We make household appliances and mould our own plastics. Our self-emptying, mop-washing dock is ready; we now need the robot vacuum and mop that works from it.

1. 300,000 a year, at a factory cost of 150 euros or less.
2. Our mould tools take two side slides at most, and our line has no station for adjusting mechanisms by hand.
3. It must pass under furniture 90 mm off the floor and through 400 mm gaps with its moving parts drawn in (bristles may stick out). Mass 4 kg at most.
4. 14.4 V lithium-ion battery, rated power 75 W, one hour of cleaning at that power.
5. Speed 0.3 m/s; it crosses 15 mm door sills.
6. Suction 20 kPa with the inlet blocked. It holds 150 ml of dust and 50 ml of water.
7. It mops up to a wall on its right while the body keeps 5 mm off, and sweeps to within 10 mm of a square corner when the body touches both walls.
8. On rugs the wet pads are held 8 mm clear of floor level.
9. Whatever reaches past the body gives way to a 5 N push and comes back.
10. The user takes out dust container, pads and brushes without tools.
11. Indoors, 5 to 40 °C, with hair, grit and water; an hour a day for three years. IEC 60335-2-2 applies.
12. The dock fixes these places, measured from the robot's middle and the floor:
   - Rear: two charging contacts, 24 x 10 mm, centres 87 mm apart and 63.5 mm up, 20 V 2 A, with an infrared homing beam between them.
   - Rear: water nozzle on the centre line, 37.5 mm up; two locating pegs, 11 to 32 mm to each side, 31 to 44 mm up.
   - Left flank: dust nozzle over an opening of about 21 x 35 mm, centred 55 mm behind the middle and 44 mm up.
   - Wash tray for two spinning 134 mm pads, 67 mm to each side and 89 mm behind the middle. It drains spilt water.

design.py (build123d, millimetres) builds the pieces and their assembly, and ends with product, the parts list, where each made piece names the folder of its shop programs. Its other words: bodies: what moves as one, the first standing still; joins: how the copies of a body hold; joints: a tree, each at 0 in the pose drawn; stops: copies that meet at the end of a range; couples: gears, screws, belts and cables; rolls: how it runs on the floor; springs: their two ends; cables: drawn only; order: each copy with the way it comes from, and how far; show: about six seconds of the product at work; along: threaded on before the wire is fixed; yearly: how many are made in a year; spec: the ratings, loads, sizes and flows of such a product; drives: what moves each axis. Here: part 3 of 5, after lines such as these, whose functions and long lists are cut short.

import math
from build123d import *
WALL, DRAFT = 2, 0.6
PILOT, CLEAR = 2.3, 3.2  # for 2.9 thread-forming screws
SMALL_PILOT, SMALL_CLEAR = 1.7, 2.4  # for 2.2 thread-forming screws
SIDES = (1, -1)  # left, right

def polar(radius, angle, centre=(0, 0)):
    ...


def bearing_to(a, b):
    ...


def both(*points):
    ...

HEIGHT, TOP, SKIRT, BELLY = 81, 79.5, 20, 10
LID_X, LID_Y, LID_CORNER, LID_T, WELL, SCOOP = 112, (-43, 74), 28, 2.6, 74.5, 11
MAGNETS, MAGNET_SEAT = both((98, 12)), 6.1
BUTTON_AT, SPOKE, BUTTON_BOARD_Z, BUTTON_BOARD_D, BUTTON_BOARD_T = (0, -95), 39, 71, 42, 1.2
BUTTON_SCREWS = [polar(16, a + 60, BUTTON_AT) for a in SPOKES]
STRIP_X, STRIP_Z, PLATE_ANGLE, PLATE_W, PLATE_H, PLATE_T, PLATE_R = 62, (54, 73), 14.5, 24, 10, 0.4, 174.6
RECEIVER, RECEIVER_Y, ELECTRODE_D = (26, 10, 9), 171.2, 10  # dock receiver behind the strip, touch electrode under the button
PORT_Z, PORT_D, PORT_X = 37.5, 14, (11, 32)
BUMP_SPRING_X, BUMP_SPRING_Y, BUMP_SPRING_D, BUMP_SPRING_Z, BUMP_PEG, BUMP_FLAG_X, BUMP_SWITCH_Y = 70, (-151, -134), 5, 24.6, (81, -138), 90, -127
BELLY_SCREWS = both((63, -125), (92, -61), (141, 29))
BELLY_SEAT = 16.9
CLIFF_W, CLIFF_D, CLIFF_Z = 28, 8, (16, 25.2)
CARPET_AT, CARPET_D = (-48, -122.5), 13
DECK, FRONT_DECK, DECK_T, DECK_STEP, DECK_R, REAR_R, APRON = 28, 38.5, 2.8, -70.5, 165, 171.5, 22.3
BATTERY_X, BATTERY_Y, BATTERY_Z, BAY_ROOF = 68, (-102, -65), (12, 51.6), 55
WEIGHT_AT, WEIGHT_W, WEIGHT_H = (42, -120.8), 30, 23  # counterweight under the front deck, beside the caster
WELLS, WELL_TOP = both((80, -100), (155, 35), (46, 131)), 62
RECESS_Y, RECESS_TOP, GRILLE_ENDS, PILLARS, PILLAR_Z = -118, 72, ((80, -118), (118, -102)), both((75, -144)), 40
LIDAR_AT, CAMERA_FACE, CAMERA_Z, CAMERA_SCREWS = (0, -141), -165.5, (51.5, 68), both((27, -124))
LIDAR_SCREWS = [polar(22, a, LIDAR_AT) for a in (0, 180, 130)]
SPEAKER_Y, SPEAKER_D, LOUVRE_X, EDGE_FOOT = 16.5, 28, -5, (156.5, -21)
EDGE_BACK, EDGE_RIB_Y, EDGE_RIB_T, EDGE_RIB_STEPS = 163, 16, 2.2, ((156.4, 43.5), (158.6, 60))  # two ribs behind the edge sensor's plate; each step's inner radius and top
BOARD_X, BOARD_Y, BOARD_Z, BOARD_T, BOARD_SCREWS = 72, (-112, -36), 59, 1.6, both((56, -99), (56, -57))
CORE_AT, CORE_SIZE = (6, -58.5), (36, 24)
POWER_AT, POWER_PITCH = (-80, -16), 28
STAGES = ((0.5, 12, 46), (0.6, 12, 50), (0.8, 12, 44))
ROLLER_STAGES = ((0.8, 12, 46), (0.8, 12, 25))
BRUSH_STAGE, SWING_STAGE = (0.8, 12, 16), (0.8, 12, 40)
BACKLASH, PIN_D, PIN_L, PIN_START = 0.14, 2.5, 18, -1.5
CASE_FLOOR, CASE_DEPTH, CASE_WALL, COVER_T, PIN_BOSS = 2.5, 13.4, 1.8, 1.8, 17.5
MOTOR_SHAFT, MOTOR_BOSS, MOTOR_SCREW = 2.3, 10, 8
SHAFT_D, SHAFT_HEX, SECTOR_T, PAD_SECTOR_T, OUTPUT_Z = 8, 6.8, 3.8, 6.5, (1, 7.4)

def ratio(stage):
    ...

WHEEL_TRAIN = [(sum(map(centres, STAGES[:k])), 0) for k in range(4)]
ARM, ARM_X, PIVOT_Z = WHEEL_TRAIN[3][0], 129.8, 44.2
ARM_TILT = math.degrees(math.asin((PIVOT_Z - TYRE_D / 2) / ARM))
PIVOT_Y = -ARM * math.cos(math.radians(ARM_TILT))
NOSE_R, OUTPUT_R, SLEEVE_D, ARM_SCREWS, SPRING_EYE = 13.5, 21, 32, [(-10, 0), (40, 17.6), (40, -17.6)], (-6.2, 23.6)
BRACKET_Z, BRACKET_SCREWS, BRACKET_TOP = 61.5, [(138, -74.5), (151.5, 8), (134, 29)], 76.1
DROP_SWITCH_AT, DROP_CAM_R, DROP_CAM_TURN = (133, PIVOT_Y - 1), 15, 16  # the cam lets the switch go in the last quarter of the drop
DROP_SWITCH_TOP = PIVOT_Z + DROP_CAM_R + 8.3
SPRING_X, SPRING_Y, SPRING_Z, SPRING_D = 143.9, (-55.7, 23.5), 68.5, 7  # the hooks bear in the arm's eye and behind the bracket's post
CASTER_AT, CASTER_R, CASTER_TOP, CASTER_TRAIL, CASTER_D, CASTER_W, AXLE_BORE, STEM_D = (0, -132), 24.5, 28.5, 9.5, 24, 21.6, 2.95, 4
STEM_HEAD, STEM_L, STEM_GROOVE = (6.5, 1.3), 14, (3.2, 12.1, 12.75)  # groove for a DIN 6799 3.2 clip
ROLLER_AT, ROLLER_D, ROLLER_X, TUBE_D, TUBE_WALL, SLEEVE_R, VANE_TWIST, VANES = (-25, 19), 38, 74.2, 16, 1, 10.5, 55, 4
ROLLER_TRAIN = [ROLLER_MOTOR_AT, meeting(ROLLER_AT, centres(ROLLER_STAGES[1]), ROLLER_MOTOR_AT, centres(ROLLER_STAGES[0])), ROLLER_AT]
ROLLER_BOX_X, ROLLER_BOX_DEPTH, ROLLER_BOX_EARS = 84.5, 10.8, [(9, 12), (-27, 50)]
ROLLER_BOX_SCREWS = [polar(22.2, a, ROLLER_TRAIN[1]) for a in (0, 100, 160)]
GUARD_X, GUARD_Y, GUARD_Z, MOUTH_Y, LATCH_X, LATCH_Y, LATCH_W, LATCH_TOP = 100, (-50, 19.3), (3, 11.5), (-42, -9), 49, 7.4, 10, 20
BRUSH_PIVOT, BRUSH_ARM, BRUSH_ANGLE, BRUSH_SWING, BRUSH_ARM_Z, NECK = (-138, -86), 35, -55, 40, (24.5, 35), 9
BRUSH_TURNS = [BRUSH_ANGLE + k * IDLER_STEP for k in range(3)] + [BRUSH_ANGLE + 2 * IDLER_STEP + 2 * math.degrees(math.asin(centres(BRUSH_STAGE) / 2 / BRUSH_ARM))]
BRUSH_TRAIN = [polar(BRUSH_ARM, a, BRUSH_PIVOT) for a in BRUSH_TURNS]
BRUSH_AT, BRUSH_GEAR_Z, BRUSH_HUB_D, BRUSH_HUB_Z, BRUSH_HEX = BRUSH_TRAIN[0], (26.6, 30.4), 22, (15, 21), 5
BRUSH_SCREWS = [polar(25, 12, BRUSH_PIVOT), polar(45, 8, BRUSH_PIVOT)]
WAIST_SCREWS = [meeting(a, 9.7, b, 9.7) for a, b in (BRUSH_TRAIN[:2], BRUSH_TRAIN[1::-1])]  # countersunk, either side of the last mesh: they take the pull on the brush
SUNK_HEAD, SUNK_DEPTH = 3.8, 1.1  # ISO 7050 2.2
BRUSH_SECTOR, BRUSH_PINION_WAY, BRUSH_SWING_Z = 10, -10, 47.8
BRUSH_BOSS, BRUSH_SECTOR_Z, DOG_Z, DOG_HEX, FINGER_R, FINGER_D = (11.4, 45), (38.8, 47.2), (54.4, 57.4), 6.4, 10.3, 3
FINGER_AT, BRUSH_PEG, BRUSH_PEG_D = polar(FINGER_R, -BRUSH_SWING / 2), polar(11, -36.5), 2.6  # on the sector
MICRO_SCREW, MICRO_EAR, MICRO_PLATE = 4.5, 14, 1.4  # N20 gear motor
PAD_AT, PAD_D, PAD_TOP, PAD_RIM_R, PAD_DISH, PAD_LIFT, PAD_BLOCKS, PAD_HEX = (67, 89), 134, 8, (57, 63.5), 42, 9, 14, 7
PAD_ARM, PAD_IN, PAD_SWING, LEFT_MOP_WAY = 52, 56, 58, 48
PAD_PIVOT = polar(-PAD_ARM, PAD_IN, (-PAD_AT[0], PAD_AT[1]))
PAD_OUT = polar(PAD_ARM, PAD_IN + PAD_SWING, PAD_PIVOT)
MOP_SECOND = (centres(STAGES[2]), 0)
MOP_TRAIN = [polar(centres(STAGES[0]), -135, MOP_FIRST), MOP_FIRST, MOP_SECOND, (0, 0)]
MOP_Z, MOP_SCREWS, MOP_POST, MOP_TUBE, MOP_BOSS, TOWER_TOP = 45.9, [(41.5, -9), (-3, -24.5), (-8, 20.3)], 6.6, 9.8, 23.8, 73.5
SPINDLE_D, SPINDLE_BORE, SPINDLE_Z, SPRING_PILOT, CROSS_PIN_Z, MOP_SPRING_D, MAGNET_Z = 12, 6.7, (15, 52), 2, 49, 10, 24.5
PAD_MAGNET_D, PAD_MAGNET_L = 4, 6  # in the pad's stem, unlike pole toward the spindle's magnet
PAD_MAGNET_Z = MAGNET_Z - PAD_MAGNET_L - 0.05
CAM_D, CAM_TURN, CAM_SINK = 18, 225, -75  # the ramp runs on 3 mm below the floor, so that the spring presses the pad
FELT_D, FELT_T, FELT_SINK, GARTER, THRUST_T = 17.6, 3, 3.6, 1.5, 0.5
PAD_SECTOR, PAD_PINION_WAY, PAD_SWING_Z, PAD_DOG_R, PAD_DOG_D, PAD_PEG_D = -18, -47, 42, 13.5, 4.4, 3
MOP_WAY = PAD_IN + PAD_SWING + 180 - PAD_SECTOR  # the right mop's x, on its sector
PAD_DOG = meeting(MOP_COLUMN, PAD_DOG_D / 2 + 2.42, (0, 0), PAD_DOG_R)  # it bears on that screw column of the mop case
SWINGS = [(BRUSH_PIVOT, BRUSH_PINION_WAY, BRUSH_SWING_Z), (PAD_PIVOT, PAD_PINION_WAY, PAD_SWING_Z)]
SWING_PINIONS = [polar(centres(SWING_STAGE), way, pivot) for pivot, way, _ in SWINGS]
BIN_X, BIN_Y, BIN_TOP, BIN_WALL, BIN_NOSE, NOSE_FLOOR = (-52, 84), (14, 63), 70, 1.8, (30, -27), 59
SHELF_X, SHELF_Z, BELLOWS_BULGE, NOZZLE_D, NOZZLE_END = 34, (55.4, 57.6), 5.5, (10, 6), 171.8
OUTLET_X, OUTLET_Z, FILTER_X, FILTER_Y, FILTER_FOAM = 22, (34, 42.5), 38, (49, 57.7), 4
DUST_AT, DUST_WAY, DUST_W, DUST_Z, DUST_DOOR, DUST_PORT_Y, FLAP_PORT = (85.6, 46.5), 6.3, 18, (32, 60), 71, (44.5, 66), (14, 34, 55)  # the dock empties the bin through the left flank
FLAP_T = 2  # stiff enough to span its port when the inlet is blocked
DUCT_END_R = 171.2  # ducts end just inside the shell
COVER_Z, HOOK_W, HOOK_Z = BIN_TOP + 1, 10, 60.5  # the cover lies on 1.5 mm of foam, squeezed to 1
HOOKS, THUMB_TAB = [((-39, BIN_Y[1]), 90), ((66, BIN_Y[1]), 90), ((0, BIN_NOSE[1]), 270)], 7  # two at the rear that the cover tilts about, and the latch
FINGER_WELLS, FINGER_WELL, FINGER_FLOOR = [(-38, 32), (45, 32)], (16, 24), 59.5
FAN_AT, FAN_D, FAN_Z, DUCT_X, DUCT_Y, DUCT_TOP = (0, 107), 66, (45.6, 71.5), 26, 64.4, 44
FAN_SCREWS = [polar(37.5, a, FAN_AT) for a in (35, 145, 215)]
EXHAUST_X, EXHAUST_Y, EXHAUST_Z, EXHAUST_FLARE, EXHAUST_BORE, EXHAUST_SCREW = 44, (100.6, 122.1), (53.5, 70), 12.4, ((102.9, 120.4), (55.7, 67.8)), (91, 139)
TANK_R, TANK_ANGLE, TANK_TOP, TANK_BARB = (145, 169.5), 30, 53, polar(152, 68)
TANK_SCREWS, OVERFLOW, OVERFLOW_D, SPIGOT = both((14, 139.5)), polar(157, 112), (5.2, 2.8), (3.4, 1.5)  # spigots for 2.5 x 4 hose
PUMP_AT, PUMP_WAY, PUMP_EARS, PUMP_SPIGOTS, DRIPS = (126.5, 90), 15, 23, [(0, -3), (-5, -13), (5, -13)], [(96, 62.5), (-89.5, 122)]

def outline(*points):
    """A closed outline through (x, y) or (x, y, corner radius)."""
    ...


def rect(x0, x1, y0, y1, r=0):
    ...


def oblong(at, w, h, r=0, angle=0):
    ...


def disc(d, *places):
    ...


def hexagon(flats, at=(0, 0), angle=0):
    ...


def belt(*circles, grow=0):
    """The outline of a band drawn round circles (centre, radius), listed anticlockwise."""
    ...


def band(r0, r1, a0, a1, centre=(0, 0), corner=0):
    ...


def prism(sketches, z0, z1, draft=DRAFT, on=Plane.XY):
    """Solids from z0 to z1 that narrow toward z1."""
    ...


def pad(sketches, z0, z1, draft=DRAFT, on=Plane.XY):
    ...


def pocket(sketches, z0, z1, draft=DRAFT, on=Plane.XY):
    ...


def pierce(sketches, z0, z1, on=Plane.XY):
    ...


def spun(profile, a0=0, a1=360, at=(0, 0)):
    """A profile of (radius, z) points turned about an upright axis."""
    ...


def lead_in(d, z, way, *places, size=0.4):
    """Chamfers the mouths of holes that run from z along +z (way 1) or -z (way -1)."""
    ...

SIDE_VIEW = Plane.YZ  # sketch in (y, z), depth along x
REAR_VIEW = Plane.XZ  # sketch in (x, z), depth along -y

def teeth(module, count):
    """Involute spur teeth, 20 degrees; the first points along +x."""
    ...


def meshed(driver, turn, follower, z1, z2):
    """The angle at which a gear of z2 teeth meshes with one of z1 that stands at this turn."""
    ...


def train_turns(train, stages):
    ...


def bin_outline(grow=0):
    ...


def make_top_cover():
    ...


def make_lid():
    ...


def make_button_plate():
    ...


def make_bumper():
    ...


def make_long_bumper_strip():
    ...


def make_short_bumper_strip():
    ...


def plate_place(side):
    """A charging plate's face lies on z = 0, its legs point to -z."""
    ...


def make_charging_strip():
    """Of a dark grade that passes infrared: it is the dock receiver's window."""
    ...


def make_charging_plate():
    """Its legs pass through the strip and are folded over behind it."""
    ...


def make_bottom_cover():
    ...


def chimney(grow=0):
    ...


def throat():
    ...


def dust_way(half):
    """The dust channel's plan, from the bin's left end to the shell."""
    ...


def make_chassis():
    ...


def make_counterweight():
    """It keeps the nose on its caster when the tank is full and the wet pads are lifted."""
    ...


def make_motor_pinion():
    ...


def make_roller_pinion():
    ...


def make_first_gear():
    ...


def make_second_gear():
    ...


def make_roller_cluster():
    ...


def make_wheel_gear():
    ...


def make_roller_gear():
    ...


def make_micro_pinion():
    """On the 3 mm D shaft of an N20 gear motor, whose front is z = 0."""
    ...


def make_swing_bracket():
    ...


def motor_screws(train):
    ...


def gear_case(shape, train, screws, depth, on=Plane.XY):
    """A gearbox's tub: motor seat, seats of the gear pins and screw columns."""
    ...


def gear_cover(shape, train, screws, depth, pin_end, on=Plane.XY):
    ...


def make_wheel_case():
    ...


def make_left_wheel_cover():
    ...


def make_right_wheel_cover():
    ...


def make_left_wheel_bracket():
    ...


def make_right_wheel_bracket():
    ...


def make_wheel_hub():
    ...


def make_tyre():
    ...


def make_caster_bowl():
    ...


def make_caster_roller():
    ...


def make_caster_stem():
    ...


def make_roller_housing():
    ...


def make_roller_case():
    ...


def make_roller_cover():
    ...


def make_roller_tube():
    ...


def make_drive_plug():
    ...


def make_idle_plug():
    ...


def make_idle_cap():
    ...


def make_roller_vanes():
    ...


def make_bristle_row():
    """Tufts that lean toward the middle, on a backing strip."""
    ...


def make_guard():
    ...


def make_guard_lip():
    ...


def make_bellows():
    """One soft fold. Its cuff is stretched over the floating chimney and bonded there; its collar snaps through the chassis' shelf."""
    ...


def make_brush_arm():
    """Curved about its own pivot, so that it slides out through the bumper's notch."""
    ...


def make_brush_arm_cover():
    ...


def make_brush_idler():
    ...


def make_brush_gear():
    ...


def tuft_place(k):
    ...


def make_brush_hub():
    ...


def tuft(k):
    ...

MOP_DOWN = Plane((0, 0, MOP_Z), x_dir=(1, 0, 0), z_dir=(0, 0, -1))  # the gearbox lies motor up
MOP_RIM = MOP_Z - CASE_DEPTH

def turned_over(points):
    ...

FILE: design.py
def mop_outline(grow=0):
    motor, first, second, spindle = turned_over(MOP_TRAIN)
    return belt((spindle, OUTPUT_R), (second, 18.2), (first, 14.6), (motor, NOSE_R), grow=grow)


def mop_lug():
    return belt(((PAD_ARM - 20, 0), 6), ((PAD_ARM, 0), 7))


def make_mop_case():
    top = MOP_Z + CASE_FLOOR
    with BuildPart() as case:
        pad(mop_lug(), top - WALL, top, 0)
        gear_case(mop_outline, turned_over(MOP_TRAIN), turned_over(MOP_SCREWS), CASE_DEPTH, MOP_DOWN)
        pad(disc(CAM_D + 4.2), top, TOWER_TOP)
        pocket(disc(CAM_D + 0.3), MOP_Z, TOWER_TOP - WALL)
        pad(disc(MOP_SPRING_D - 1.4) - disc(6), TOWER_TOP - WALL, TOWER_TOP - WALL - SPRING_PILOT, 0)
        pierce(disc(MOP_POST - 0.2, (PAD_ARM, 0)), top - WALL, top)
        lead_in(CAM_D + 0.3, MOP_Z, 1)
    return case.part

def make_mop_base():
    with BuildPart() as base:
        gear_cover(mop_outline() + mop_lug(), turned_over(MOP_TRAIN), turned_over(MOP_SCREWS), CASE_DEPTH, PIN_START + PIN_L, MOP_DOWN)
        pad(disc(MOP_BOSS), MOP_RIM - COVER_T, DECK - WALL)
        pad(band(10.7, 12.3, 52, 308), MOP_RIM, MOP_Z - 7.55)  # carries the cam gear
        pad(disc(MOP_TUBE, (PAD_ARM, 0)), MOP_RIM, MOP_Z + CASE_FLOOR - WALL)
        pocket(disc(FELT_D + 2 * GARTER + 0.4), MOP_RIM, MOP_RIM - FELT_SINK)
        pierce(disc(SPINDLE_D + 0.1), 0, MOP_RIM)
        pocket(disc(MOP_POST + 0.2, (PAD_ARM, 0)), MOP_RIM - COVER_T, MOP_Z + 1, 0.5)
    return base.part


def make_drag_felt():
    """Dense oiled felt that seals the spindle. The garter spring keeps it pressed as it wears."""
    with BuildPart() as felt:
        pad(disc(FELT_D) - disc(SPINDLE_D - 0.6), 0, FELT_T, 0)
    return felt.part


def cam_gear(hand):
    """Run backward, its ramp lifts the spindle's cross pin; run forward, the lug at the ramp's foot drives the pin."""
    module, _, count = STAGES[2]
    z0, z1, top = MOP_Z - OUTPUT_Z[1], MOP_Z - OUTPUT_Z[0], CROSS_PIN_Z + PAD_LIFT + 1.5
    section = lambda a: Rot(0, 0, hand * a) * Pos(0, 0, CROSS_PIN_Z - 1.35 + PAD_LIFT * a / CAM_TURN) * REAR_VIEW.location * rect(5, 9.6, 0, 18).face().outer_wire()
    ramp = Solid.make_loft([section(a) for a in range(CAM_SINK - 20, CAM_TURN + 21, 17)])
    half = (360 + CAM_SINK - CAM_TURN) / 2
    corner = polar(PIN_D / 2 / math.sin(math.radians(half)), hand * (CAM_TURN + half))
    lug = prism(outline(corner, polar(14, hand * CAM_TURN, corner), polar(14, hand * CAM_SINK, corner)), z0 + WALL, top + 20, 0.55)[0]
    with BuildPart() as gear:
        pad(teeth(module, count), z0, z1, 0)
        pocket(disc(module * (count - 2.5) - 3.4) - disc(CAM_D + 0.4), z1, z0 + WALL, 2)
        pad(disc(CAM_D), z1, top)
        add(ramp - lug, mode=Mode.SUBTRACT)
        pocket(disc(SPINDLE_D + 0.55), top, z0)
    return gear.part


def make_left_cam_gear():
    return cam_gear(1)


def make_right_cam_gear():
    return cam_gear(-1)


def make_spindle():
    z0, z1 = SPINDLE_Z
    with BuildPart() as spindle:
        pad(disc(SPINDLE_D - 0.1), z0, z1, 0)
        chamfer(spindle.faces().sort_by(Axis.Z)[-1].edges(), 0.3)
        pad(disc(MOP_SPRING_D - 1.4), z1, z1 + SPRING_PILOT, 0)
        pocket(hexagon(PAD_HEX + 0.2), z0, MAGNET_Z - 1.2)
        pierce(disc(4.7), MAGNET_Z - 1.2, MAGNET_Z)  # the magnet lies between this shoulder and a spacer under the cross pin
        pierce(disc(MAGNET_SEAT), MAGNET_Z, MAGNET_Z + 3)
        pocket(disc(SPINDLE_BORE), z1 + SPRING_PILOT, MAGNET_Z + 3)
        pierce(disc(PIN_D - 0.05, (0, CROSS_PIN_Z)), -SPINDLE_D, SPINDLE_D, SIDE_VIEW)
    return spindle.part


def make_pad_disc():
    """A dish that catches the drips and passes them to the pad, inside a raised ring."""
    r, floor, crest, top = PAD_RIM_R[0], PAD_TOP + WALL, 12.8, SPINDLE_Z[0]
    with BuildPart() as carrier:
        add(spun([(0, top), (9, top), (15, floor), (PAD_DISH, floor), (PAD_DISH + 1.5, crest + 1), (PAD_DISH + 4.5, crest + 1), (PAD_DISH + 5, crest), (r - 0.1, crest), (r, PAD_TOP), (r - WALL, PAD_TOP), (r - WALL - 0.1, crest - WALL), (PAD_DISH + 2.6, crest - WALL), (PAD_DISH + 1.5, PAD_TOP), (14.2, PAD_TOP), (8.2, top - WALL), (0, top - WALL)]))
        turns = [360 * k / PAD_BLOCKS for k in range(PAD_BLOCKS)]
        pierce([band(PAD_DISH, PAD_DISH + 6, a - 2, a + 2) for a in turns], crest, top)
        pierce(disc(2, *[polar(PAD_DISH - 1.1, a + 180 / PAD_BLOCKS) for a in turns]), PAD_TOP, floor)  # where the spin throws the water
        pad(hexagon(PAD_HEX), top, MAGNET_Z - 1.85)
        pierce(disc(PAD_MAGNET_D + 0.1), PAD_MAGNET_Z, MAGNET_Z)
        pocket(disc(1.95), PAD_MAGNET_Z, top - 0.3)
    return carrier.part


def make_pad_rim():
    r0, r1 = PAD_RIM_R
    bore = r0 - 1.2  # 2% under the disc that it is stretched over
    with BuildPart() as rim:
        add(spun([(bore, PAD_TOP), (r1, PAD_TOP), (r1 - 0.1, 10, 1), (r0 + 2, 13, 1.5), (bore - 0.1, 13)]))
        pocket([Rot(0, 0, a) * oblong((r1 - 2.3, 0), 1.3, 4, 0, 35) for a in range(0, 360, 8)], 14, 9.8, 1)
    return rim.part


def make_pad():
    r = PAD_D / 2
    with BuildPart() as cloth:
        add(spun([(0, 1), (17, 1), (17, 2.5), (19, 2.5), (20, 1.5), (r - 6, 1.5), (r - 4.5, PAD_TOP), (0, PAD_TOP)]))
        pad([Rot(0, 0, 360 * (k + ring / 12) / (ring * 5 // 6)) * oblong((ring, 0), 3.4, 3.4, 0, 45) for ring in range(23, 60, 6) for k in range(ring * 5 // 6)], 0, 1.5, 0)
        tuft = Solid.extrude(oblong((0, 0), 2.6, 2.8).face(), (3.2, 5, -7))
        add([Rot(0, 0, a) * Pos(r - 5.2, 0, 7.4) * tuft for a in range(0, 360, 5)])
    return cloth.part


# ---------------------------------------------------------------- air and water
def bin_tub(inset):
    main = prism(rect(BIN_X[0] + inset, BIN_X[1] - inset, BIN_Y[0] + inset, BIN_Y[1] - inset, 6 - inset), BIN_TOP, DECK + inset, 1)[0]
    return main + prism(rect(-BIN_NOSE[0] + inset, BIN_NOSE[0] - inset, BIN_NOSE[1] + inset, 30, 6 - inset), BIN_TOP, NOSE_FLOOR + inset, 1)[0]


def bin_outlet():
    return prism(rect(-OUTLET_X, OUTLET_X, *OUTLET_Z, 2), -BIN_Y[1] - 1, -BIN_Y[1] + 3.5, 1, REAR_VIEW)


def flap_port():
    return prism(rect(DUST_AT[1] - FLAP_PORT[0] / 2, DUST_AT[1] + FLAP_PORT[0] / 2, *FLAP_PORT[1:], 2), BIN_X[1] + 1, BIN_X[1] - 3.5, 1, SIDE_VIEW)


def at_hooks(inner, outer, width):
    return [Pos(*at) * Rot(0, 0, way) * rect(inner, outer, -width / 2, width / 2) for at, way in HOOKS]


def hook_windows():
    """The mould reaches each barb through one of these."""
    return prism(at_hooks(0.1, 1.25, HOOK_W - 1.8), COVER_Z + 1.8, HOOK_Z - 0.05)


def make_bin():
    with BuildPart() as tub:
        add(bin_tub(0))
        chamfer(tub.faces().sort_by(Axis.Z)[0].edges(), 1)
        add(bin_tub(BIN_WALL), mode=Mode.SUBTRACT)
        for side in SIDES:  # guides of the filter
            pad(rect(side * (FILTER_X + 0.1), side * (FILTER_X + 1.7), FILTER_Y[0] - 2, BIN_Y[1] - 1.2), DECK + 1, BIN_TOP - 2.5, 0.5)
            pad(rect(side * (FILTER_X - 2.5), side * (FILTER_X + 1), FILTER_Y[0] - 1.65, FILTER_Y[0] - 0.05), DECK + 1, BIN_TOP - 2.5, 0.5)
        pad(at_hooks(-1, 1.1, HOOK_W), BIN_TOP, HOOK_Z)
        pierce(throat(), NOSE_FLOOR, NOSE_FLOOR + BIN_WALL)
        add(bin_outlet() + flap_port(), mode=Mode.SUBTRACT)
    return tub.part


def make_bin_cover():
    """A finger under the latch's tab frees it, and it tilts off its two rear hooks. The bin is lifted by the two wells; the lid lies on the rim and holds it down."""
    top, catch = COVER_Z + 1.8, HOOK_Z - 0.05
    barb = lambda tip: [(1, COVER_Z), (1.1, catch), (tip, catch), (tip, catch - 0.5), (1.3, catch - 2.2)]
    hook = outline(*barb(0.28), (2.2, catch - 2.2), (2.4, COVER_Z))
    thumb_latch = outline(*barb(0.4), (THUMB_TAB, catch - 2.2), (THUMB_TAB, catch - 0.7), (2.55, catch - 0.7), (2.4, COVER_Z))
    wells = lambda grow: [oblong(at, FINGER_WELL[0] + 2 * grow, FINGER_WELL[1] + 2 * grow, 4 + grow) for at in FINGER_WELLS]
    with BuildPart() as cover:
        pad([bin_outline(), *at_hooks(-1, 2.4, HOOK_W + 2)], COVER_Z, top, 0)
        for (at, way), plan, shape in zip(HOOKS, at_hooks(-1, THUMB_TAB + 1, HOOK_W - 2), (hook, hook, thumb_latch)):
            add(Pos(*at) * Rot(0, 0, way) * prism(shape, -HOOK_W, HOOK_W, 0, REAR_VIEW)[0] & prism(plan, COVER_Z, catch - 3)[0])
        add(hook_windows(), mode=Mode.SUBTRACT)
        pad(bin_outline(-1.2) - bin_outline(-2.6), top, TOP - LID_T - 0.05, 1)
        pad(wells(1.6), COVER_Z, FINGER_FLOOR - 1.6, 1)
        pocket(wells(0), top, FINGER_FLOOR, 1)
    return cover.part


def make_cover_gasket():
    with BuildPart() as gasket:
        pad(bin_outline() - bin_outline(-3.2), 0, 1.5, 0)
    return gasket.part


def make_filter_gasket():
    """Squeezed to 2.8 between the filter's frame and the bin's rear wall."""
    with BuildPart() as gasket:
        pad(rect(-FILTER_X, FILTER_X, 0.2, 39.6) - rect(4 - FILTER_X, FILTER_X - 4, 4.2, 35.6), 0, FILTER_FOAM, 0)
    return gasket.part


def make_bin_flap():
    """The fan sucks it shut, and the dock sucks it open."""
    with BuildPart() as flap:
        pad(rect(0.5 - DUST_W / 2, DUST_W / 2 - 0.5, DUST_Z[0] + 0.5, DUST_Z[1] - 1, 1.5), 0, FLAP_T, 0)
    return flap.part


def make_flap_gasket():
    """Squeezed to 2.2 on the dust channel's mouth."""
    window = lambda grow: rect(-DUST_W / 2 - grow, DUST_W / 2 + grow, DUST_Z[0] - grow, DUST_Z[1] - 0.4 + grow, 1 + grow / 2)
    with BuildPart() as gasket:
        pad(window(3) - window(0), 0, 3, 0)
    return gasket.part


def make_dust_channel_cover():
    top, half, along = DUST_Z[1], DUST_W / 2, Pos(*DUST_AT) * Rot(0, 0, DUST_WAY)
    with BuildPart() as cover:
        pad(dust_way(half + WALL) - rect(0, DUST_AT[0] + 0.3, 0, 100), top, top + WALL, 0)
        pad([along * rect(4, DUST_DOOR - 1, side * (half - 1), side * (half + 0.2)) for side in SIDES], top, top - 1.5)
        pad(along * rect(DUST_DOOR - 1.5, DUST_DOOR, -half - 0.2, half + 0.2), top, top - 4)  # the door hangs on it
    return cover.part


def make_dust_door():
    with BuildPart() as door:
        pad(rect(0.2 - DUST_W / 2, DUST_W / 2 - 0.2, DECK + 0.3, DUST_Z[1] - 0.1, 0.8), 0, 1, 0)
    return door.part


def make_inlet_gasket():
    with BuildPart() as gasket:
        pad(chimney(3) - chimney(-0.1), 0, 2, 0)
    return gasket.part


def make_duct_gasket():
    with BuildPart() as gasket:
        pad(rect(-DUCT_X, DUCT_X, DECK + 0.3, FAN_Z[0] + 1, 1) - rect(-OUTLET_X, OUTLET_X, *OUTLET_Z, 1), 0, 3, 0)
    return gasket.part


def duct_outline(half):
    return outline((-half, DUCT_Y), (half, DUCT_Y), (half, FAN_AT[1] + half, half - 1), (-half, FAN_AT[1] + half, half - 1))


def make_fan_seat():
    with BuildPart() as seat:
        pad(duct_outline(DUCT_X) - disc(30, FAN_AT), 0, 2, 0)
    return seat.part


def exhaust_bore():
    """It widens from the fan's spigot to the slots in the shell."""
    (y0, y1), (z0, z1) = EXHAUST_BORE
    draft, flare = math.tan(math.radians(0.55)), math.tan(math.radians(EXHAUST_FLARE))
    section = lambda s: SIDE_VIEW.offset(EXHAUST_X + s).location * rect(y0 - s * draft, y1 + s * flare, z0 - s * draft, z1 + s * draft).face().outer_wire()
    return Solid.make_loft([section(0), section(120)], ruled=True)


def make_exhaust_duct():
    (y0, y1), (z0, z1), (x, y) = EXHAUST_Y, EXHAUST_Z, EXHAUST_SCREW
    with BuildPart() as duct:
        pad(outline((EXHAUST_X, y0), (150, y0), polar(110, EXHAUST_FLARE, (EXHAUST_X, y1)), (EXHAUST_X, y1)) & disc(2 * DUCT_END_R), z0, z1)
        pad(belt(((x, y - 8), 4), (EXHAUST_SCREW, 3.6)) - disc(CLEAR, EXHAUST_SCREW), z0, z0 + WALL, 0)
        add(exhaust_bore(), mode=Mode.SUBTRACT)
    return duct.part


def make_silencer():
    """Open-cell foam that lines the exhaust duct's rear wall and leaves the way clear."""
    with BuildPart() as foam:
        pad(rect(10, 60, EXHAUST_BORE[1][0] + 0.1, EXHAUST_BORE[1][1] - 0.1, 2), 0, 4, 0)
    return foam.part


def tank_outline(grow=0):
    ends = TANK_ANGLE + math.degrees(grow / TANK_R[1])
    return band(TANK_R[0] - grow, TANK_R[1] + grow, 90 - ends, 90 + ends, corner=4 + grow)


def nozzle_bore():
    return prism(disc(NOZZLE_D[1], (0, PORT_Z)), -NOZZLE_END, -TANK_R[1] + 3, DRAFT, REAR_VIEW)[0]


def make_tank():
    rim = DECK + WALL
    with BuildPart() as tank:
        pad(tank_outline(), rim, TANK_TOP, 1)
        pad(disc(NOZZLE_D[0], (0, PORT_Z)), -TANK_R[1] + 1.2, -NOZZLE_END, 1, REAR_VIEW)
        pocket(tank_outline(-1.6), rim, TANK_TOP - 1.6, 1)
        pad(disc(SPIGOT[0], TANK_BARB), TANK_TOP, TANK_TOP + 6)
        pocket(disc(SPIGOT[1], TANK_BARB), TANK_TOP + 6, TANK_TOP - 1.6)
        pad(disc(4.6, TANK_BARB), TANK_TOP - 1.6, rim + 1)  # dip tube
        pocket(disc(2.4, TANK_BARB), rim + 1, TANK_TOP - 1.6)
        add(nozzle_bore(), mode=Mode.SUBTRACT)
    return tank.part


def make_tank_base():
    """Its standpipe vents the tank, and lets what the dock fills too much run out over the wash tray."""
    rim = DECK + WALL
    with BuildPart() as base:
        pad([tank_outline(), *[rect(x - 4, x + 4, y, y + 8) for x, y in TANK_SCREWS]], DECK, rim, 0)
        pad(tank_outline(-1.7) - tank_outline(-2.8), rim, rim + 1.5, 1)
        pad(disc(9.4, *TANK_SCREWS), DECK, DECK + 7.6)
        pocket(disc(6.3, *TANK_SCREWS), DECK, DECK + 6)
        pierce(disc(CLEAR, *TANK_SCREWS), DECK, DECK + 8)
        pad(disc(OVERFLOW_D[0], OVERFLOW), DECK, DECK - DECK_T - 0.5)
        pad(disc(OVERFLOW_D[0] + 0.4, OVERFLOW), DECK, TANK_TOP - 2.6)
        for end in (DECK - DECK_T - 0.5, TANK_TOP - 2.6):
            pocket(disc(OVERFLOW_D[1], OVERFLOW), end, PORT_Z, 0.5)
    return base.part


# ---------------------------------------------------------------- boards and springs
def board_outline():
    return rect(-BOARD_X, BOARD_X, *BOARD_Y, 3)


def make_main_board():
    with BuildPart() as board:
        pad(board_outline() - disc(SMALL_CLEAR, *BOARD_SCREWS), 0, BOARD_T, 0)
    return board.part


def make_button_board():
    with BuildPart() as board:
        pad(disc(BUTTON_BOARD_D, BUTTON_AT) - disc(SMALL_CLEAR, *BUTTON_SCREWS), 0, BUTTON_BOARD_T, 0)
    return board.part


def make_touch_electrode():
    """Conductive foam with a conductive adhesive, squeezed to 5.2 between its pad and the button plate."""
    with BuildPart() as foam:
        pad(disc(ELECTRODE_D), 0, 6, 0)
    return foam.part


# outside diameter, wire, active coils, free length, fitted length
WHEEL_SPRING = (SPRING_D, 0.8, 55, 56, SPRING_Y[1] - SPRING_Y[0])  # 5.3 N at the tyre, which carries 6.7
MOP_SPRING = (MOP_SPRING_D, 0.6, 9, 37, TOWER_TOP - WALL - SPINDLE_Z[1] - THRUST_T)  # 3.4 N on the floor, with the pad's weight
BUMPER_SPRING = (BUMP_SPRING_D, 0.4, 10, 21, BUMP_SPRING_Y[1] - BUMP_SPRING_Y[0])
WHEEL_SPRING_TENSION = 3  # N, wound into its close coils


def leg_root(radius, wire, peg, peg_d, hand):
    """The angle at which a leg leaves its coil to lie on this peg; hand 1: the leg points anticlockwise."""
    return bearing_to((0, 0), peg) - hand * math.degrees(math.acos((radius + wire / 2 + peg_d / 2) / math.hypot(*peg)))


# torsion springs, on their sectors: coil radius, wire, pitch, hand, angle of the lower leg's root, degrees wound, both legs, degrees of preload
PAD_ROOTS = leg_root(8, 1, PAD_DOG, PAD_PEG_D, 1), leg_root(8, 1, polar(PAD_ARM - MOP_SECOND[0], MOP_WAY + 180), 2 * 18.16, -1)
BRUSH_ROOTS = leg_root(6, 0.8, BRUSH_PEG, BRUSH_PEG_D, -1), leg_root(6, 0.8, FINGER_AT, FINGER_D + 0.06, 1)
PAD_SPRING = (8, 1, 1.3, -1, PAD_ROOTS[0], (PAD_ROOTS[0] - PAD_ROOTS[1]) % 360 + 3 * 360, (11, 14.5), 55)  # 48 to 99 N mm: the pad gives way at 0.9 to 1.9 N
BRUSH_SPRING = (6, 0.8, 0.9, 1, BRUSH_ROOTS[0], (BRUSH_ROOTS[1] - BRUSH_ROOTS[0]) % 360 + 5 * 360, (9.5, 8.5), 110)  # 36 to 50 N mm: the brush gives way at 1 to 1.4 N


def spring_legs(radius, wire, pitch, hand, start, wound, legs, preload):
    """Root and tip of the lower and of the upper leg."""
    ends = (start, -hand, wire / 2), (start + hand * wound, hand, wire / 2 + pitch * wound / 360)
    return [((*polar(radius, a), z), (*polar(length, a + 90 * way, polar(radius, a)), z)) for (a, way, z), length in zip(ends, legs)]


def torsion_spring(sizes):
    (radius, wire, *_), legs = sizes, spring_legs(*sizes)
    with BuildPart() as spring:
        pad(disc(2 * radius + wire + 0.04) - disc(2 * radius - wire - 0.04), -0.02, legs[1][0][2] + wire / 2 + 0.02, 0)
        add([Solid.make_cylinder(wire / 2, math.dist(root, tip), Plane(root, z_dir=Vector(tip) - Vector(root))) for root, tip in legs])
    return spring.part


def make_pad_swing_spring():
    return torsion_spring(PAD_SPRING)


def make_brush_swing_spring():
    return torsion_spring(BRUSH_SPRING)


def coil(outer, wire, coils, free, fitted):
    with BuildPart() as spring:
        pad(disc(outer) - disc(outer - 2 * wire), 0, fitted, 0)
    return spring.part


def make_wheel_spring():
    return coil(*WHEEL_SPRING)


def make_mop_spring():
    return coil(*MOP_SPRING)


def make_bumper_spring():
    return coil(*BUMPER_SPRING)


# ---------------------------------------------------------------- bought parts
def pan_screw(d, length, head, high, point):
    tip = [(0, -length), (0.1 * d, -length), (d / 2, point - length)] if point else [(0, -length), (0.38 * d, -length), (d / 2, 0.12 * d - length)]
    with BuildPart() as screw:
        add(spun([*tip, (d / 2, 0), (head / 2, 0), (head / 2, high / 2), (0.33 * head, high), (0, high)]))
        pierce([oblong((0, 0), 0.5 * head, 0.12 * head, 0, a) for a in (0, 90)], 0.45 * high, high)
    return screw.part


def sunk_screw(d, length, point):
    with BuildPart() as screw:
        add(spun([(0, -length), (0.1 * d, -length), (d / 2, point - length), (d / 2, -SUNK_DEPTH), (SUNK_HEAD / 2, (SUNK_HEAD - d) / 2 - SUNK_DEPTH), (SUNK_HEAD / 2, 0), (0, 0)]))
        pierce([oblong((0, 0), 0.5 * SUNK_HEAD, 0.12 * SUNK_HEAD, 0, a) for a in (0, 90)], -0.8, 0)
    return screw.part


def ring(outer, bore, length, edge=0):
    with BuildPart() as part:
        pad(disc(outer) - disc(bore) if bore else disc(outer), 0, length, 0)
        if edge:
            chamfer(part.edges().filter_by(GeomType.CIRCLE).group_by(SortBy.RADIUS)[-1], edge)
    return part.part


def make_clip():
    with BuildPart() as clip:
        pad(disc(7) - disc(STEM_GROOVE[0]) - outline((0, -1.3), (4, -1.6), (4, 1.6), (0, 1.3)), 0, 0.6, 0)
    return clip.part


def can_motor(d, length, encoder=False):
    """Front on z = 0, shaft toward +z, two M2.5 holes along x."""
    with BuildPart() as motor:
        add(spun([(0, -length - 1.5), (4, -length - 1.5), (4, -length), (d / 2 - 0.4, -length), (d / 2 - 0.4, 4 - length), (d / 2, 4 - length), (d / 2, 0, 0.9), (MOTOR_BOSS / 2, 0), (MOTOR_BOSS / 2, 2), (0, 2)]))
        pad([oblong(at, 0.5, 2.6) for at in both((9, 0))], -length, -length - 2.5, 0)
        if encoder:
            pad(oblong((0, 0), 21, 14, 2), -length - 1.5, -length - 2.5, 0)
            pad(disc(11), -length - 2.5, -length - 5, 0)
        pierce(disc(MOTOR_SHAFT + 0.04), -6, 2)
        pierce(disc(2.5, *both((MOTOR_SCREW, 0))), -3.5, 0)
    return motor.part


def motor_shaft(length):
    with BuildPart() as shaft:
        pad(disc(MOTOR_SHAFT), -5.9, length, 0)
        chamfer(shaft.faces().sort_by(Axis.Z)[-1].edges(), 0.2)
    return shaft.part


def make_micro_motor():
    with BuildPart() as motor:
        pad(oblong((0, 0), 12, 10), 0, -9, 0)
        pad(disc(12) & oblong((0, 0), 13, 10), -9, -24, 0)
        pad([disc(5), *[oblong(at, 0.4, 1.8) for at in both((4, 0))]], -24, -25.5, 0)
        pad(disc(4), 0, 0.8, 0)
        pierce(disc(3.06), -4.6, 1)
        pierce(disc(1.6, *both((MICRO_SCREW, 0))), -2, 0)
    return motor.part


def make_micro_shaft():
    with BuildPart() as shaft:
        pad(disc(3), -4.5, 10, 0)
        pierce(rect(-2, 2, 1, 2), 1, 10)
    return shaft.part


def make_battery():
    with BuildPart() as pack:
        pad(rect(*BATTERY_Y, *BATTERY_Z, 9), -BATTERY_X, BATTERY_X, 0, SIDE_VIEW)
    return pack.part


def make_battery_foam():
    with BuildPart() as foam:
        pad(oblong((20, sum(BATTERY_Y) / 2), 70, 18, 2), 0, 2, 0)
    return foam.part


def make_fan_housing():
    (x, y), (z0, z1), r = FAN_AT, FAN_Z, FAN_D / 2
    scroll = lambda inset: outline((22 + inset, y - 24 + 2.2 * inset), (EXHAUST_X - inset, EXHAUST_Y[0] + 0.5 * inset), (EXHAUST_X - inset, EXHAUST_Y[1] - inset), (22 + inset, EXHAUST_Y[1] - inset))
    spigot = lambda inset: rect(*[v + way * inset for span in EXHAUST_BORE for v, way in zip(span, SIDES)])
    with BuildPart() as fan:
        pad([duct_outline(DUCT_X), *[belt((FAN_AT, 8), (at, 3.6)) for at in FAN_SCREWS]], z0, z0 + 2, 0)
        pad(disc(FAN_D, FAN_AT), z0, z0 + 15, 0)
        pad(scroll(0), z0, EXHAUST_Z[1] - 0.5, 0)
        pad(spigot(0.05), EXHAUST_X, EXHAUST_X + 4, 0, SIDE_VIEW)
        pad(disc(44, FAN_AT), z0 + 15, z1, 5)
        pierce(disc(FAN_D - 4, FAN_AT), z0 + 2, z0 + 13)
        pierce(scroll(2), z0 + 2, EXHAUST_Z[1] - 2.5)
        pierce(spigot(1), EXHAUST_X - 3, EXHAUST_X + 4, SIDE_VIEW)
        pierce([disc(26, FAN_AT), disc(CLEAR, *FAN_SCREWS)], z0, z0 + 2)
        pierce(disc(4.06, FAN_AT), z0 + 13, z1 - 2)
    return fan.part


def make_fan_impeller():
    z0 = FAN_Z[0]
    with BuildPart() as impeller:
        pad(disc(54), z0 + 11, z0 + 12.5, 0)
        pad([Rot(0, 0, a) * oblong((19, 0), 16, 1, 0, 35) for a in range(0, 360, 40)], z0 + 3, z0 + 11, 0)
        pad(disc(4), z0 + 6, FAN_Z[1] - 2.1, 0)
    return impeller.part


def make_filter():
    """Its frame is a wedge between the bin's drafted guides and rear wall."""
    (y0, y1), floor = FILTER_Y, DECK + BIN_WALL
    with BuildPart() as cassette:
        pad(outline((y0, floor), (y1, floor), (y1 + 0.7, BIN_TOP), (y0 - 0.35, BIN_TOP)), -FILTER_X, FILTER_X, 0, SIDE_VIEW)
        pierce([outline((x - 1.8, y - way), (x + 1.8, y - way), (x, y + way * 7)) for y, way, first in ((y0, 1, -32), (y1, -1, -30)) for x in range(first, 33, 4)], floor + 4.2, floor + 35.6)
    return cassette.part


def make_pump():
    with BuildPart() as pump:
        pad(oblong((0, 0), 22, 37, 4), DECK + 0.5, DECK + 22, 0)
        pad(belt(((0, -PUMP_EARS), 4), ((0, PUMP_EARS), 4)), DECK + 6, DECK + 8, 0)
        pad(disc(SPIGOT[0], *PUMP_SPIGOTS), DECK + 22, DECK + 28, 0)
        pierce(disc(CLEAR, (0, -PUMP_EARS), (0, PUMP_EARS)), DECK, DECK + 9)
    return pump.part


def make_refill_valve():
    with BuildPart() as valve:
        add(spun([(0, -5), (1.5, -5), (NOZZLE_D[1] / 2 + 0.15, -3), (NOZZLE_D[1] / 2 + 0.15, 0), (4.5, 0), (4.5, 0.8), (1.8, 0.8), (1.8, -2.5), (0, -4)]))
    return valve.part


def make_lidar_base():
    with BuildPart() as base:
        pad(disc(36, LIDAR_AT), FRONT_DECK, FRONT_DECK + 3.2, 0)
        pad([belt((LIDAR_AT, 6), (at, 2.8)) for at in LIDAR_SCREWS], FRONT_DECK, FRONT_DECK + 1.4, 0)
        pad(disc(5, LIDAR_AT), FRONT_DECK + 3.2, FRONT_DECK + 9, 0)
        pierce(disc(SMALL_CLEAR, *LIDAR_SCREWS), FRONT_DECK, FRONT_DECK + 2)
        pierce(disc(8.5, CASTER_AT), FRONT_DECK, FRONT_DECK + 2.4)
    return base.part


def make_lidar_rotor():
    z0, z1 = FRONT_DECK + 3.4, CAMERA_Z[0] - 0.6
    with BuildPart() as rotor:
        pad(disc(32) - rect(-11, 11, -20, -12), z0, z1, 0)
        pierce(disc(5.08), z0, FRONT_DECK + 9.1)
        pierce([oblong((side * 5, (z0 + z1) / 2), 8, 6.5, 1.5) for side in SIDES], 10, 13, REAR_VIEW)
    return rotor.part


def make_camera():
    with BuildPart() as camera:
        pad(outline((-64, -140), (-64, -150, 2), (-52, -156), (-33, -158), (-24, CAMERA_FACE), (24, CAMERA_FACE), (33, -158), (46, -157), (55, -152, 2), (55, -140)), *CAMERA_Z, 0)
        pad(rect(-37, 37, -141, RECESS_Y - 1.4, 1), 58, 60, 0)
        pierce(disc(SMALL_CLEAR, *CAMERA_SCREWS), 57, 61)
        pierce([oblong(at, 1.2, 2) for at in ((-44, -157), (42, -157.5), (50, -155))], *CAMERA_Z)
        pad(oblong((0, sum(CAMERA_Z) / 2), 47, 16.5, 1) - oblong((0, sum(CAMERA_Z) / 2), 44.4, 15.2, 1), -CAMERA_FACE, 1 - CAMERA_FACE, 0, REAR_VIEW)
        mesh = Plane((-58, -153, sum(CAMERA_Z) / 2), x_dir=(2, -1, 0), z_dir=(-1, -2, 0))
        pierce(disc(1, *[(2 * i + j % 2 - 4.5, 1.6 * j - 6.4) for i in range(5) for j in range(9)]), -0.6, 1, mesh)
    return camera.part


def make_camera_glass():
    middle = sum(CAMERA_Z) / 2
    with BuildPart() as glass:
        pad(oblong((0, middle), 44, 15, 1), -CAMERA_FACE, 1 - CAMERA_FACE, 0, REAR_VIEW)
        pierce([disc(5, (0, middle)), disc(2.6, (-12, middle + 2.5), (12, middle - 2)), oblong((-12, middle - 4), 6, 1.2, 0.5)], 0.5 - CAMERA_FACE, 1 - CAMERA_FACE, REAR_VIEW)
    return glass.part


def make_edge_sensor():
    with BuildPart() as sensor:
        pad(rect(-24, 24, DECK, 69, 2), EDGE_BACK, 165, 0, SIDE_VIEW)
        pad(rect(-14, 14, 40, 58, 2), 159, EDGE_BACK, 0, SIDE_VIEW)
        pad(rect(EDGE_FOOT[0] - 3, 164, EDGE_FOOT[1] - 2.6, EDGE_FOOT[1] + 2.6), DECK, DECK + 1.6, 0)
        pierce(disc(SMALL_CLEAR, EDGE_FOOT), DECK, DECK + 2)
    return sensor.part


def make_edge_glass():
    with BuildPart() as glass:
        pad(rect(-20, 15, 40, 62, 2), 165, 168, 5, SIDE_VIEW)
    return glass.part


def make_cliff_sensor():
    with BuildPart() as sensor:
        pad(oblong((0, 0), CLIFF_D, CLIFF_W, 1), *CLIFF_Z, 0)
        pad(oblong((0, 0), 3, CLIFF_W + 5), 18.4, 20, 0)  # ears that the bottom cover shuts in
        pierce([oblong((0, side * 6.5), 5, 11, 1) for side in SIDES], CLIFF_Z[0], CLIFF_Z[0] + 1)
    return sensor.part


def make_carpet_sensor():
    with BuildPart() as sensor:
        pad(disc(CARPET_D + 0.4), 13, 28, 0)
        pocket(disc(CARPET_D - 2), 13, 16, 15)
    return sensor.part


def make_light_switch():
    with BuildPart() as switch:
        pad(oblong((0, 0), 10.96, 5.96), 24, FRONT_DECK - DECK_T, 0)
        pierce(oblong((0, 0), 3, 7), 24, 29.5)
    return switch.part

def make_drop_switch():
    z = PIVOT_Z + DROP_CAM_R
    with BuildPart() as switch:
        pad(oblong((0, 0), 5.8, 12.8), z + 1.8, DROP_SWITCH_TOP, 0)
        pad(outline((-5.6, z + 1.9), (-5.6, z + 1.1), (1, z + 0.9), (1, z + 1.2), (-5.2, z + 1.4), (-5.2, z + 1.9)) + disc(1.6, (1, z + 0.8)), -1.6, 1.6, 0, SIDE_VIEW)
        pad([oblong((0, y), 1.2, 0.5) for y in (-5, 0, 5)], DROP_SWITCH_TOP, DROP_SWITCH_TOP + 3.7, 0)
    return switch.part


def make_dock_receiver():
    """Two receivers look out to either side of a blade."""
    w, h, deep = RECEIVER
    with BuildPart() as receiver:
        pad(oblong((0, sum(STRIP_Z) / 2), w, h), -RECEIVER_Y, deep - RECEIVER_Y, 0, REAR_VIEW)
        pierce([oblong((side * 6, sum(STRIP_Z) / 2), 10, 7, 1) for side in SIDES], -RECEIVER_Y, 5 - RECEIVER_Y, REAR_VIEW)
    return receiver.part


def make_garter_spring():
    with BuildPart() as garter:
        Torus((FELT_D + GARTER) / 2 - 0.15, GARTER / 2)
    return garter.part


def make_power_switch():
    top = WELL - WALL
    with BuildPart() as switch:
        pad(oblong((0, 0), POWER_PITCH + 6, 9, 1), top - 2, top, 0)
        pad(oblong((0, 0), 20, 9), top - 8, top - 2, 0)
        pierce(disc(2, *both((POWER_PITCH / 2, 0))), top - 2, top)
        pierce(oblong((0, 0), 10, 4.1), top - 4, top)
    return switch.part


def make_power_knob():
    with BuildPart() as knob:
        pad(oblong((-2.5, 0), 4.96, 4), WELL - WALL - 3.95, WELL + 2.3, 0)
    return knob.part


def make_processor():
    """A shielded module under its own heat sink."""
    w, d = CORE_SIZE
    with BuildPart() as module:
        pad(oblong((0, 0), w, d), 0, 1, 0)
        pad(oblong((0, 0), w - 2, d - 2, 1), 1, 5, 0)
        pad([oblong((x, 0), 1.2, d - 2) for x in range(-16, 17, 4)], 5, 11, 0)
    return module.part


def make_speaker():
    with BuildPart() as speaker:
        add(spun([(0, -1.2), (SPEAKER_D / 2 - 2, -0.5), (SPEAKER_D / 2 - 2, 0), (SPEAKER_D / 2, 0), (SPEAKER_D / 2, -2.6), (7, -3), (7, -5), (0, -5)]))
    return speaker.part


# ---------------------------------------------------------------- places
def down(points, z):
    return [Pos(*p, z) for p in points]


def up(points, z):
    return [Pos(*p, z) * Rot(180, 0, 0) for p in points]


def gear_places(frame, train, stages):
    return [frame * Pos(*at) * Rot(0, 0, turn) for at, turn in zip(train, train_turns(train, stages))]


def motor_place(frame, train):
    return frame * Pos(*train[0], -CASE_FLOOR) * Rot(0, 0, bearing_to(*train[:2]) + 90)


def each(frames, places):
    return [frame * place for frame in frames for place in places]


def along_y(x, y, z):
    return Pos(x, y, z) * Rot(-90, 0, 0)


ARMS = [Location(Plane((side * ARM_X, PIVOT_Y, PIVOT_Z), x_dir=(0, *polar(1, -ARM_TILT)), z_dir=(side, 0, 0))) for side in SIDES]
WHEEL_GEARS = [gear_places(arm, WHEEL_TRAIN, STAGES) for arm in ARMS]
MOPS = [Pos(*PAD_AT) * Rot(0, 0, LEFT_MOP_WAY), Pos(*PAD_OUT) * Rot(0, 0, PAD_IN + PAD_SWING + 180)]
MOP_BOXES, MOP_BOX_TRAIN = [mop * MOP_DOWN.location for mop in MOPS], turned_over(MOP_TRAIN)
MOP_GEARS = [gear_places(box, MOP_BOX_TRAIN, STAGES) for box in MOP_BOXES]
SPINDLES = [mop * Rot(0, 0, -train_turns(MOP_BOX_TRAIN, STAGES)[3]) for mop in MOPS]
ROLLER_BOX = SIDE_VIEW.offset(ROLLER_BOX_X).location
ROLLER_GEARS = gear_places(ROLLER_BOX, ROLLER_TRAIN, ROLLER_STAGES)
ROLLER = ROLLER_GEARS[2] * Pos(0, 0, -ROLLER_BOX_X)
IDLE_END = ROLLER * Pos(0, 0, -ROLLER_X) * Rot(180, 0, 0)
BRUSH_GEAR_TURNS = train_turns(BRUSH_TRAIN[::-1], [BRUSH_STAGE, *[(BRUSH_STAGE[0], BRUSH_STAGE[2], BRUSH_STAGE[2])] * 2])
BRUSH_GEAR_TURNS = [turn - BRUSH_GEAR_TURNS[3] * rate for turn, rate in zip(BRUSH_GEAR_TURNS, (-ratio(BRUSH_STAGE), 1, -1, 1))]
SECTOR_WAYS = (BRUSH_SECTOR, PAD_SECTOR)
MICRO_FRONTS = [(BRUSH_TRAIN[3], BRUSH_ARM_Z[1], BRUSH_TURNS[3]), *[(at, z, way) for at, (_, way, z) in zip(SWING_PINIONS, SWINGS)]]
MICRO_TURNS = [BRUSH_GEAR_TURNS[0], *[meshed(pivot, way, at, SWING_STAGE[2], SWING_STAGE[1]) for (pivot, _, _), way, at in zip(SWINGS, SECTOR_WAYS, SWING_PINIONS)]]
MICROS = [Pos(*at, z) * Rot(0, 0, way + 90) * Rot(180, 0, 0) for at, z, way in MICRO_FRONTS]
MICRO_SHAFTS = [Pos(*at, z) * Rot(0, 0, turn) * Rot(180, 0, 0) for (at, z, _), turn in zip(MICRO_FRONTS, MICRO_TURNS)]
CASTER_AXLE = Pos(CASTER_AT[0], CASTER_AT[1] + CASTER_TRAIL, CASTER_D / 2) * Rot(0, 90, 0)
STEM_Z = CASTER_TOP - WALL
PUMP = Pos(*PUMP_AT) * Rot(0, 0, PUMP_WAY)
BIN_END = Pos(BIN_X[1], DUST_AT[1], BIN_TOP) * Rot(0, 1, 0) * Pos(0, 0, -BIN_TOP) * SIDE_VIEW.location
BRUSH_HEAD, PAD_HEAD = Pos(*BRUSH_PIVOT) * Rot(0, 0, BRUSH_SECTOR), Pos(*PAD_PIVOT, MOP_RIM) * Rot(0, 0, PAD_SECTOR)
SWING_SPRINGS = BRUSH_HEAD * Pos(0, 0, BRUSH_SECTOR_Z[1] + 0.05), PAD_HEAD * Pos(0, 0, PAD_SECTOR_T + 0.05)

if __name__ == "__main__":
    screw, small_screw = pan_screw(2.9, 9.5, 5.5, 2.4, 2.3), pan_screw(2.2, 6.5, 4.2, 1.8, 1.75)
    motor_screw, micro_screw, switch_screw = pan_screw(2.5, 5, 5, 2.1, 0), pan_screw(1.6, 3, 3.2, 1.3, 0), pan_screw(2, 4, 4, 1.6, 0)
    gear_pin, short_pin, magnet, washer = ring(PIN_D, 0, PIN_L, 0.25), ring(PIN_D, 0, 14, 0.25), ring(6, 0, 3, 0.15), ring(9, 3.2, 0.8)
    inner_ring, outer_ring, short_shaft = ring(10.6, 8, 5), ring(16, 11, 5, 0.3), motor_shaft(9)
    pinion, first_gear, second_gear = make_motor_pinion(), make_first_gear(), make_second_gear()
    wheel_motor, mop_motor, micro_motor, micro_shaft, micro_pinion = can_motor(27.7, 32.6, True), can_motor(32.9, 20.5), make_micro_motor(), make_micro_shaft(), make_micro_pinion()
    boxes = [(frame, WHEEL_TRAIN) for frame in ARMS] + [(frame, MOP_BOX_TRAIN) for frame in MOP_BOXES]
    gears, wheels, outside = WHEEL_GEARS + MOP_GEARS, [g[3] for g in WHEEL_GEARS], CASE_DEPTH + COVER_T

    def copies(piece, places):
        return [place * piece for place in places]

    assembly = Compound(children=[
        Location() * make_chassis(),  # Chassis-1
        Pos(*WEIGHT_AT, FRONT_DECK - DECK_T - WEIGHT_H) * make_counterweight(),  # Counterweight-1
        Location() * make_top_cover(),  # Top cover-1
        Location() * make_bottom_cover(),  # Bottom cover-1
        Location() * make_lid(),  # Lid-1
        Location() * make_bumper(),  # Bumper-1
        Location() * make_long_bumper_strip(),  # Long bumper strip-1
        Location() * make_short_bumper_strip(),  # Short bumper strip-1
        *copies(make_bumper_spring(), [along_y(side * BUMP_SPRING_X, BUMP_SPRING_Y[0], BUMP_SPRING_Z) for side in SIDES]),  # Bumper spring
        Location() * make_button_plate(),  # Button plate-1
        Pos(0, 0, BUTTON_BOARD_Z) * make_button_board(),  # Button board-1
        Pos(*BUTTON_AT, BUTTON_BOARD_Z + BUTTON_BOARD_T) * make_touch_electrode(),  # Touch electrode-1
        Location() * make_charging_strip(),  # Charging strip-1
        *copies(make_charging_plate(), map(plate_place, SIDES)),  # Charging plate
        Location() * make_dock_receiver(),  # Dock receiver-1
        *copies(magnet, down(MAGNETS, WELL - 3) + down(MAGNETS, WELL + 0.1) + [s * Pos(0, 0, MAGNET_Z) for s in SPINDLES]),  # Magnet
        Pos(*POWER_AT) * make_power_switch(),  # Power switch-1
        Pos(*POWER_AT) * make_power_knob(),  # Power knob-1
        *copies(switch_screw, down([(POWER_AT[0] + side * POWER_PITCH / 2, POWER_AT[1]) for side in SIDES], WELL)),  # Switch screw
        *copies(screw, up(WELLS, WELL_TOP - WALL)),  # Top screw
        *copies(screw, up(BELLY_SCREWS, BELLY_SEAT)),  # Bottom screw
        *copies(small_screw, up(BUTTON_SCREWS, BUTTON_BOARD_Z)),  # Button screw
        # gearing that wheels (1, 2) and mops (3, 4) share
        *copies(pinion, [g[0] for g in gears]),  # Motor pinion
        *copies(first_gear, [g[1] for g in gears]),  # First gear
        *copies(second_gear, [g[2] for g in gears]),  # Second gear
        *copies(gear_pin, [frame * Pos(*at, PIN_START) for frame, train in boxes for at in train[1:3]]),  # Gear pin
        *copies(motor_screw, [frame * Pos(*at) for frame, train in [*boxes, (ROLLER_BOX, ROLLER_TRAIN)] for at in motor_screws(train)]),  # Motor screw
        *copies(small_screw, each(ARMS, down(ARM_SCREWS, outside)) + each(MOP_BOXES, down(turned_over(MOP_SCREWS), outside)) + each([ROLLER_BOX], down(ROLLER_BOX_SCREWS, ROLLER_BOX_DEPTH + COVER_T))),  # Gearbox screw
        *copies(inner_ring, each([*wheels, ROLLER_GEARS[2]], [Pos(0, 0, -5)])),  # Bearing inner ring
        *copies(outer_ring, each([*wheels, ROLLER_GEARS[2]], [Pos(0, 0, -5)])),  # Bearing outer ring
        # wheels
        *copies(make_wheel_case(), ARMS),  # Wheel case
        ARMS[0] * make_left_wheel_cover(),  # Left wheel cover-1
        ARMS[1] * make_right_wheel_cover(),  # Right wheel cover-1
        *copies(wheel_motor, [motor_place(arm, WHEEL_TRAIN) for arm in ARMS]),  # Wheel motor
        *copies(short_shaft, [motor_place(arm, WHEEL_TRAIN) for arm in ARMS]),  # Wheel motor shaft
        *copies(make_wheel_gear(), wheels),  # Wheel gear
        *copies(make_wheel_hub(), wheels),  # Wheel hub
        *copies(make_tyre(), wheels),  # Tyre
        *copies(pan_screw(2.9, 19, 5.5, 2.4, 2.3), each(wheels, up([(0, 0)], -17.2))),  # Wheel screw
        Location() * make_left_wheel_bracket(),  # Left wheel bracket-1
        Location() * make_right_wheel_bracket(),  # Right wheel bracket-1
        *copies(screw, down(both(*BRACKET_SCREWS), BRACKET_Z + WALL)),  # Bracket screw
        *copies(make_wheel_spring(), [along_y(side * SPRING_X, SPRING_Y[0], SPRING_Z) for side in SIDES]),  # Wheel spring
        *copies(make_drop_switch(), down(both(DROP_SWITCH_AT), 0)),  # Drop switch
        Pos(*CASTER_AT) * make_caster_bowl(),  # Caster bowl-1
        CASTER_AXLE * make_caster_roller(),  # Caster roller-1
        CASTER_AXLE * Pos(0, 0, -16) * ring(3, 0, 32, 0.3),  # Caster pin-1
        Pos(*CASTER_AT, STEM_Z) * make_caster_stem(),  # Caster stem-1
        Pos(*CASTER_AT, STEM_Z + STEM_GROOVE[1] + 0.02) * make_clip(),  # Caster clip-1
        # roller
        Location() * make_roller_housing(),  # Roller housing-1
        ROLLER_BOX * make_roller_case(),  # Roller case-1
        ROLLER_BOX * make_roller_cover(),  # Roller cover-1
        motor_place(ROLLER_BOX, ROLLER_TRAIN) * can_motor(27.7, 37.8),  # Roller motor-1
        motor_place(ROLLER_BOX, ROLLER_TRAIN) * motor_shaft(13),  # Roller motor shaft-1
        ROLLER_GEARS[0] * make_roller_pinion(),  # Roller pinion-1
        ROLLER_GEARS[1] * make_roller_cluster(),  # Roller cluster-1
        ROLLER_GEARS[2] * make_roller_gear(),  # Roller gear-1
        ROLLER_GEARS[1] * Pos(0, 0, PIN_START) * short_pin,  # Roller gear pin-1
        *copies(small_screw, each([ROLLER_BOX], down(ROLLER_BOX_EARS, WALL - CASE_FLOOR))),  # Roller case screw
        ROLLER * make_roller_tube(),  # Roller tube-1
        ROLLER * make_roller_vanes(),  # Roller vanes-1
        *copies(make_bristle_row(), [ROLLER * Rot(0, 0, 360 * k / VANES) for k in range(VANES)]),  # Bristle row
        ROLLER * Pos(0, 0, ROLLER_X) * make_drive_plug(),  # Drive plug-1
        IDLE_END * make_idle_plug(),  # Idle plug-1
        IDLE_END * make_idle_cap(),  # Idle cap-1
        IDLE_END * Pos(0, 0, 2.2) * ring(5.6, 4, 4),  # Idle bearing inner ring-1
        IDLE_END * Pos(0, 0, 2.2) * ring(9, 6, 4, 0.3),  # Idle bearing outer ring-1
        Location() * make_guard(),  # Guard-1
        Pos(0, 0, GUARD_Z[0] - 1.5) * make_guard_lip(),  # Guard lip-1
        Location() * make_bellows(),  # Bellows-1
        # side brush; gear motors: 1 spins it, 2 swings it, 3 swings the right pad
        Pos(*BRUSH_PIVOT) * make_brush_arm(),  # Brush arm-1
        Pos(*BRUSH_PIVOT) * make_brush_arm_cover(),  # Brush arm cover-1
        *copies(small_screw, up(BRUSH_SCREWS, BRUSH_ARM_Z[0])),  # Brush arm screw
        *copies(sunk_screw(2.2, 6.5, 1.6), up(WAIST_SCREWS, BRUSH_ARM_Z[0])),  # Waist screw
        *copies(make_brush_idler(), [Pos(*BRUSH_TRAIN[k]) * Rot(0, 0, BRUSH_GEAR_TURNS[3 - k]) for k in (1, 2)]),  # Brush idler
        *copies(ring(PIN_D, 0, 10, 0.25), down(BRUSH_TRAIN[1:3], BRUSH_ARM_Z[0] + 0.2)),  # Idler pin
        Pos(*BRUSH_AT) * make_brush_gear(),  # Brush gear-1
        Pos(*BRUSH_AT) * make_brush_hub(),  # Brush hub-1
        Pos(*BRUSH_AT) * tuft_place(0) * tuft(0),  # Long tuft-1
        Pos(*BRUSH_AT) * tuft_place(1) * tuft(1),  # Short tuft-1
        MICROS[0] * micro_motor,  # Brush motor-1
        MICRO_SHAFTS[0] * micro_shaft,  # Brush motor shaft-1
        *copies(micro_motor, MICROS[1:]),  # Swing motor
        *copies(micro_shaft, MICRO_SHAFTS[1:]),  # Swing motor shaft
        *copies(micro_pinion, MICRO_SHAFTS),  # Micro pinion
        *copies(micro_screw, each(MICROS, down(both((MICRO_SCREW, 0)), MICRO_PLATE))),  # Micro screw
        *copies(make_swing_bracket(), each(MICROS[1:], [Rot(180, 0, 0)])),  # Swing bracket
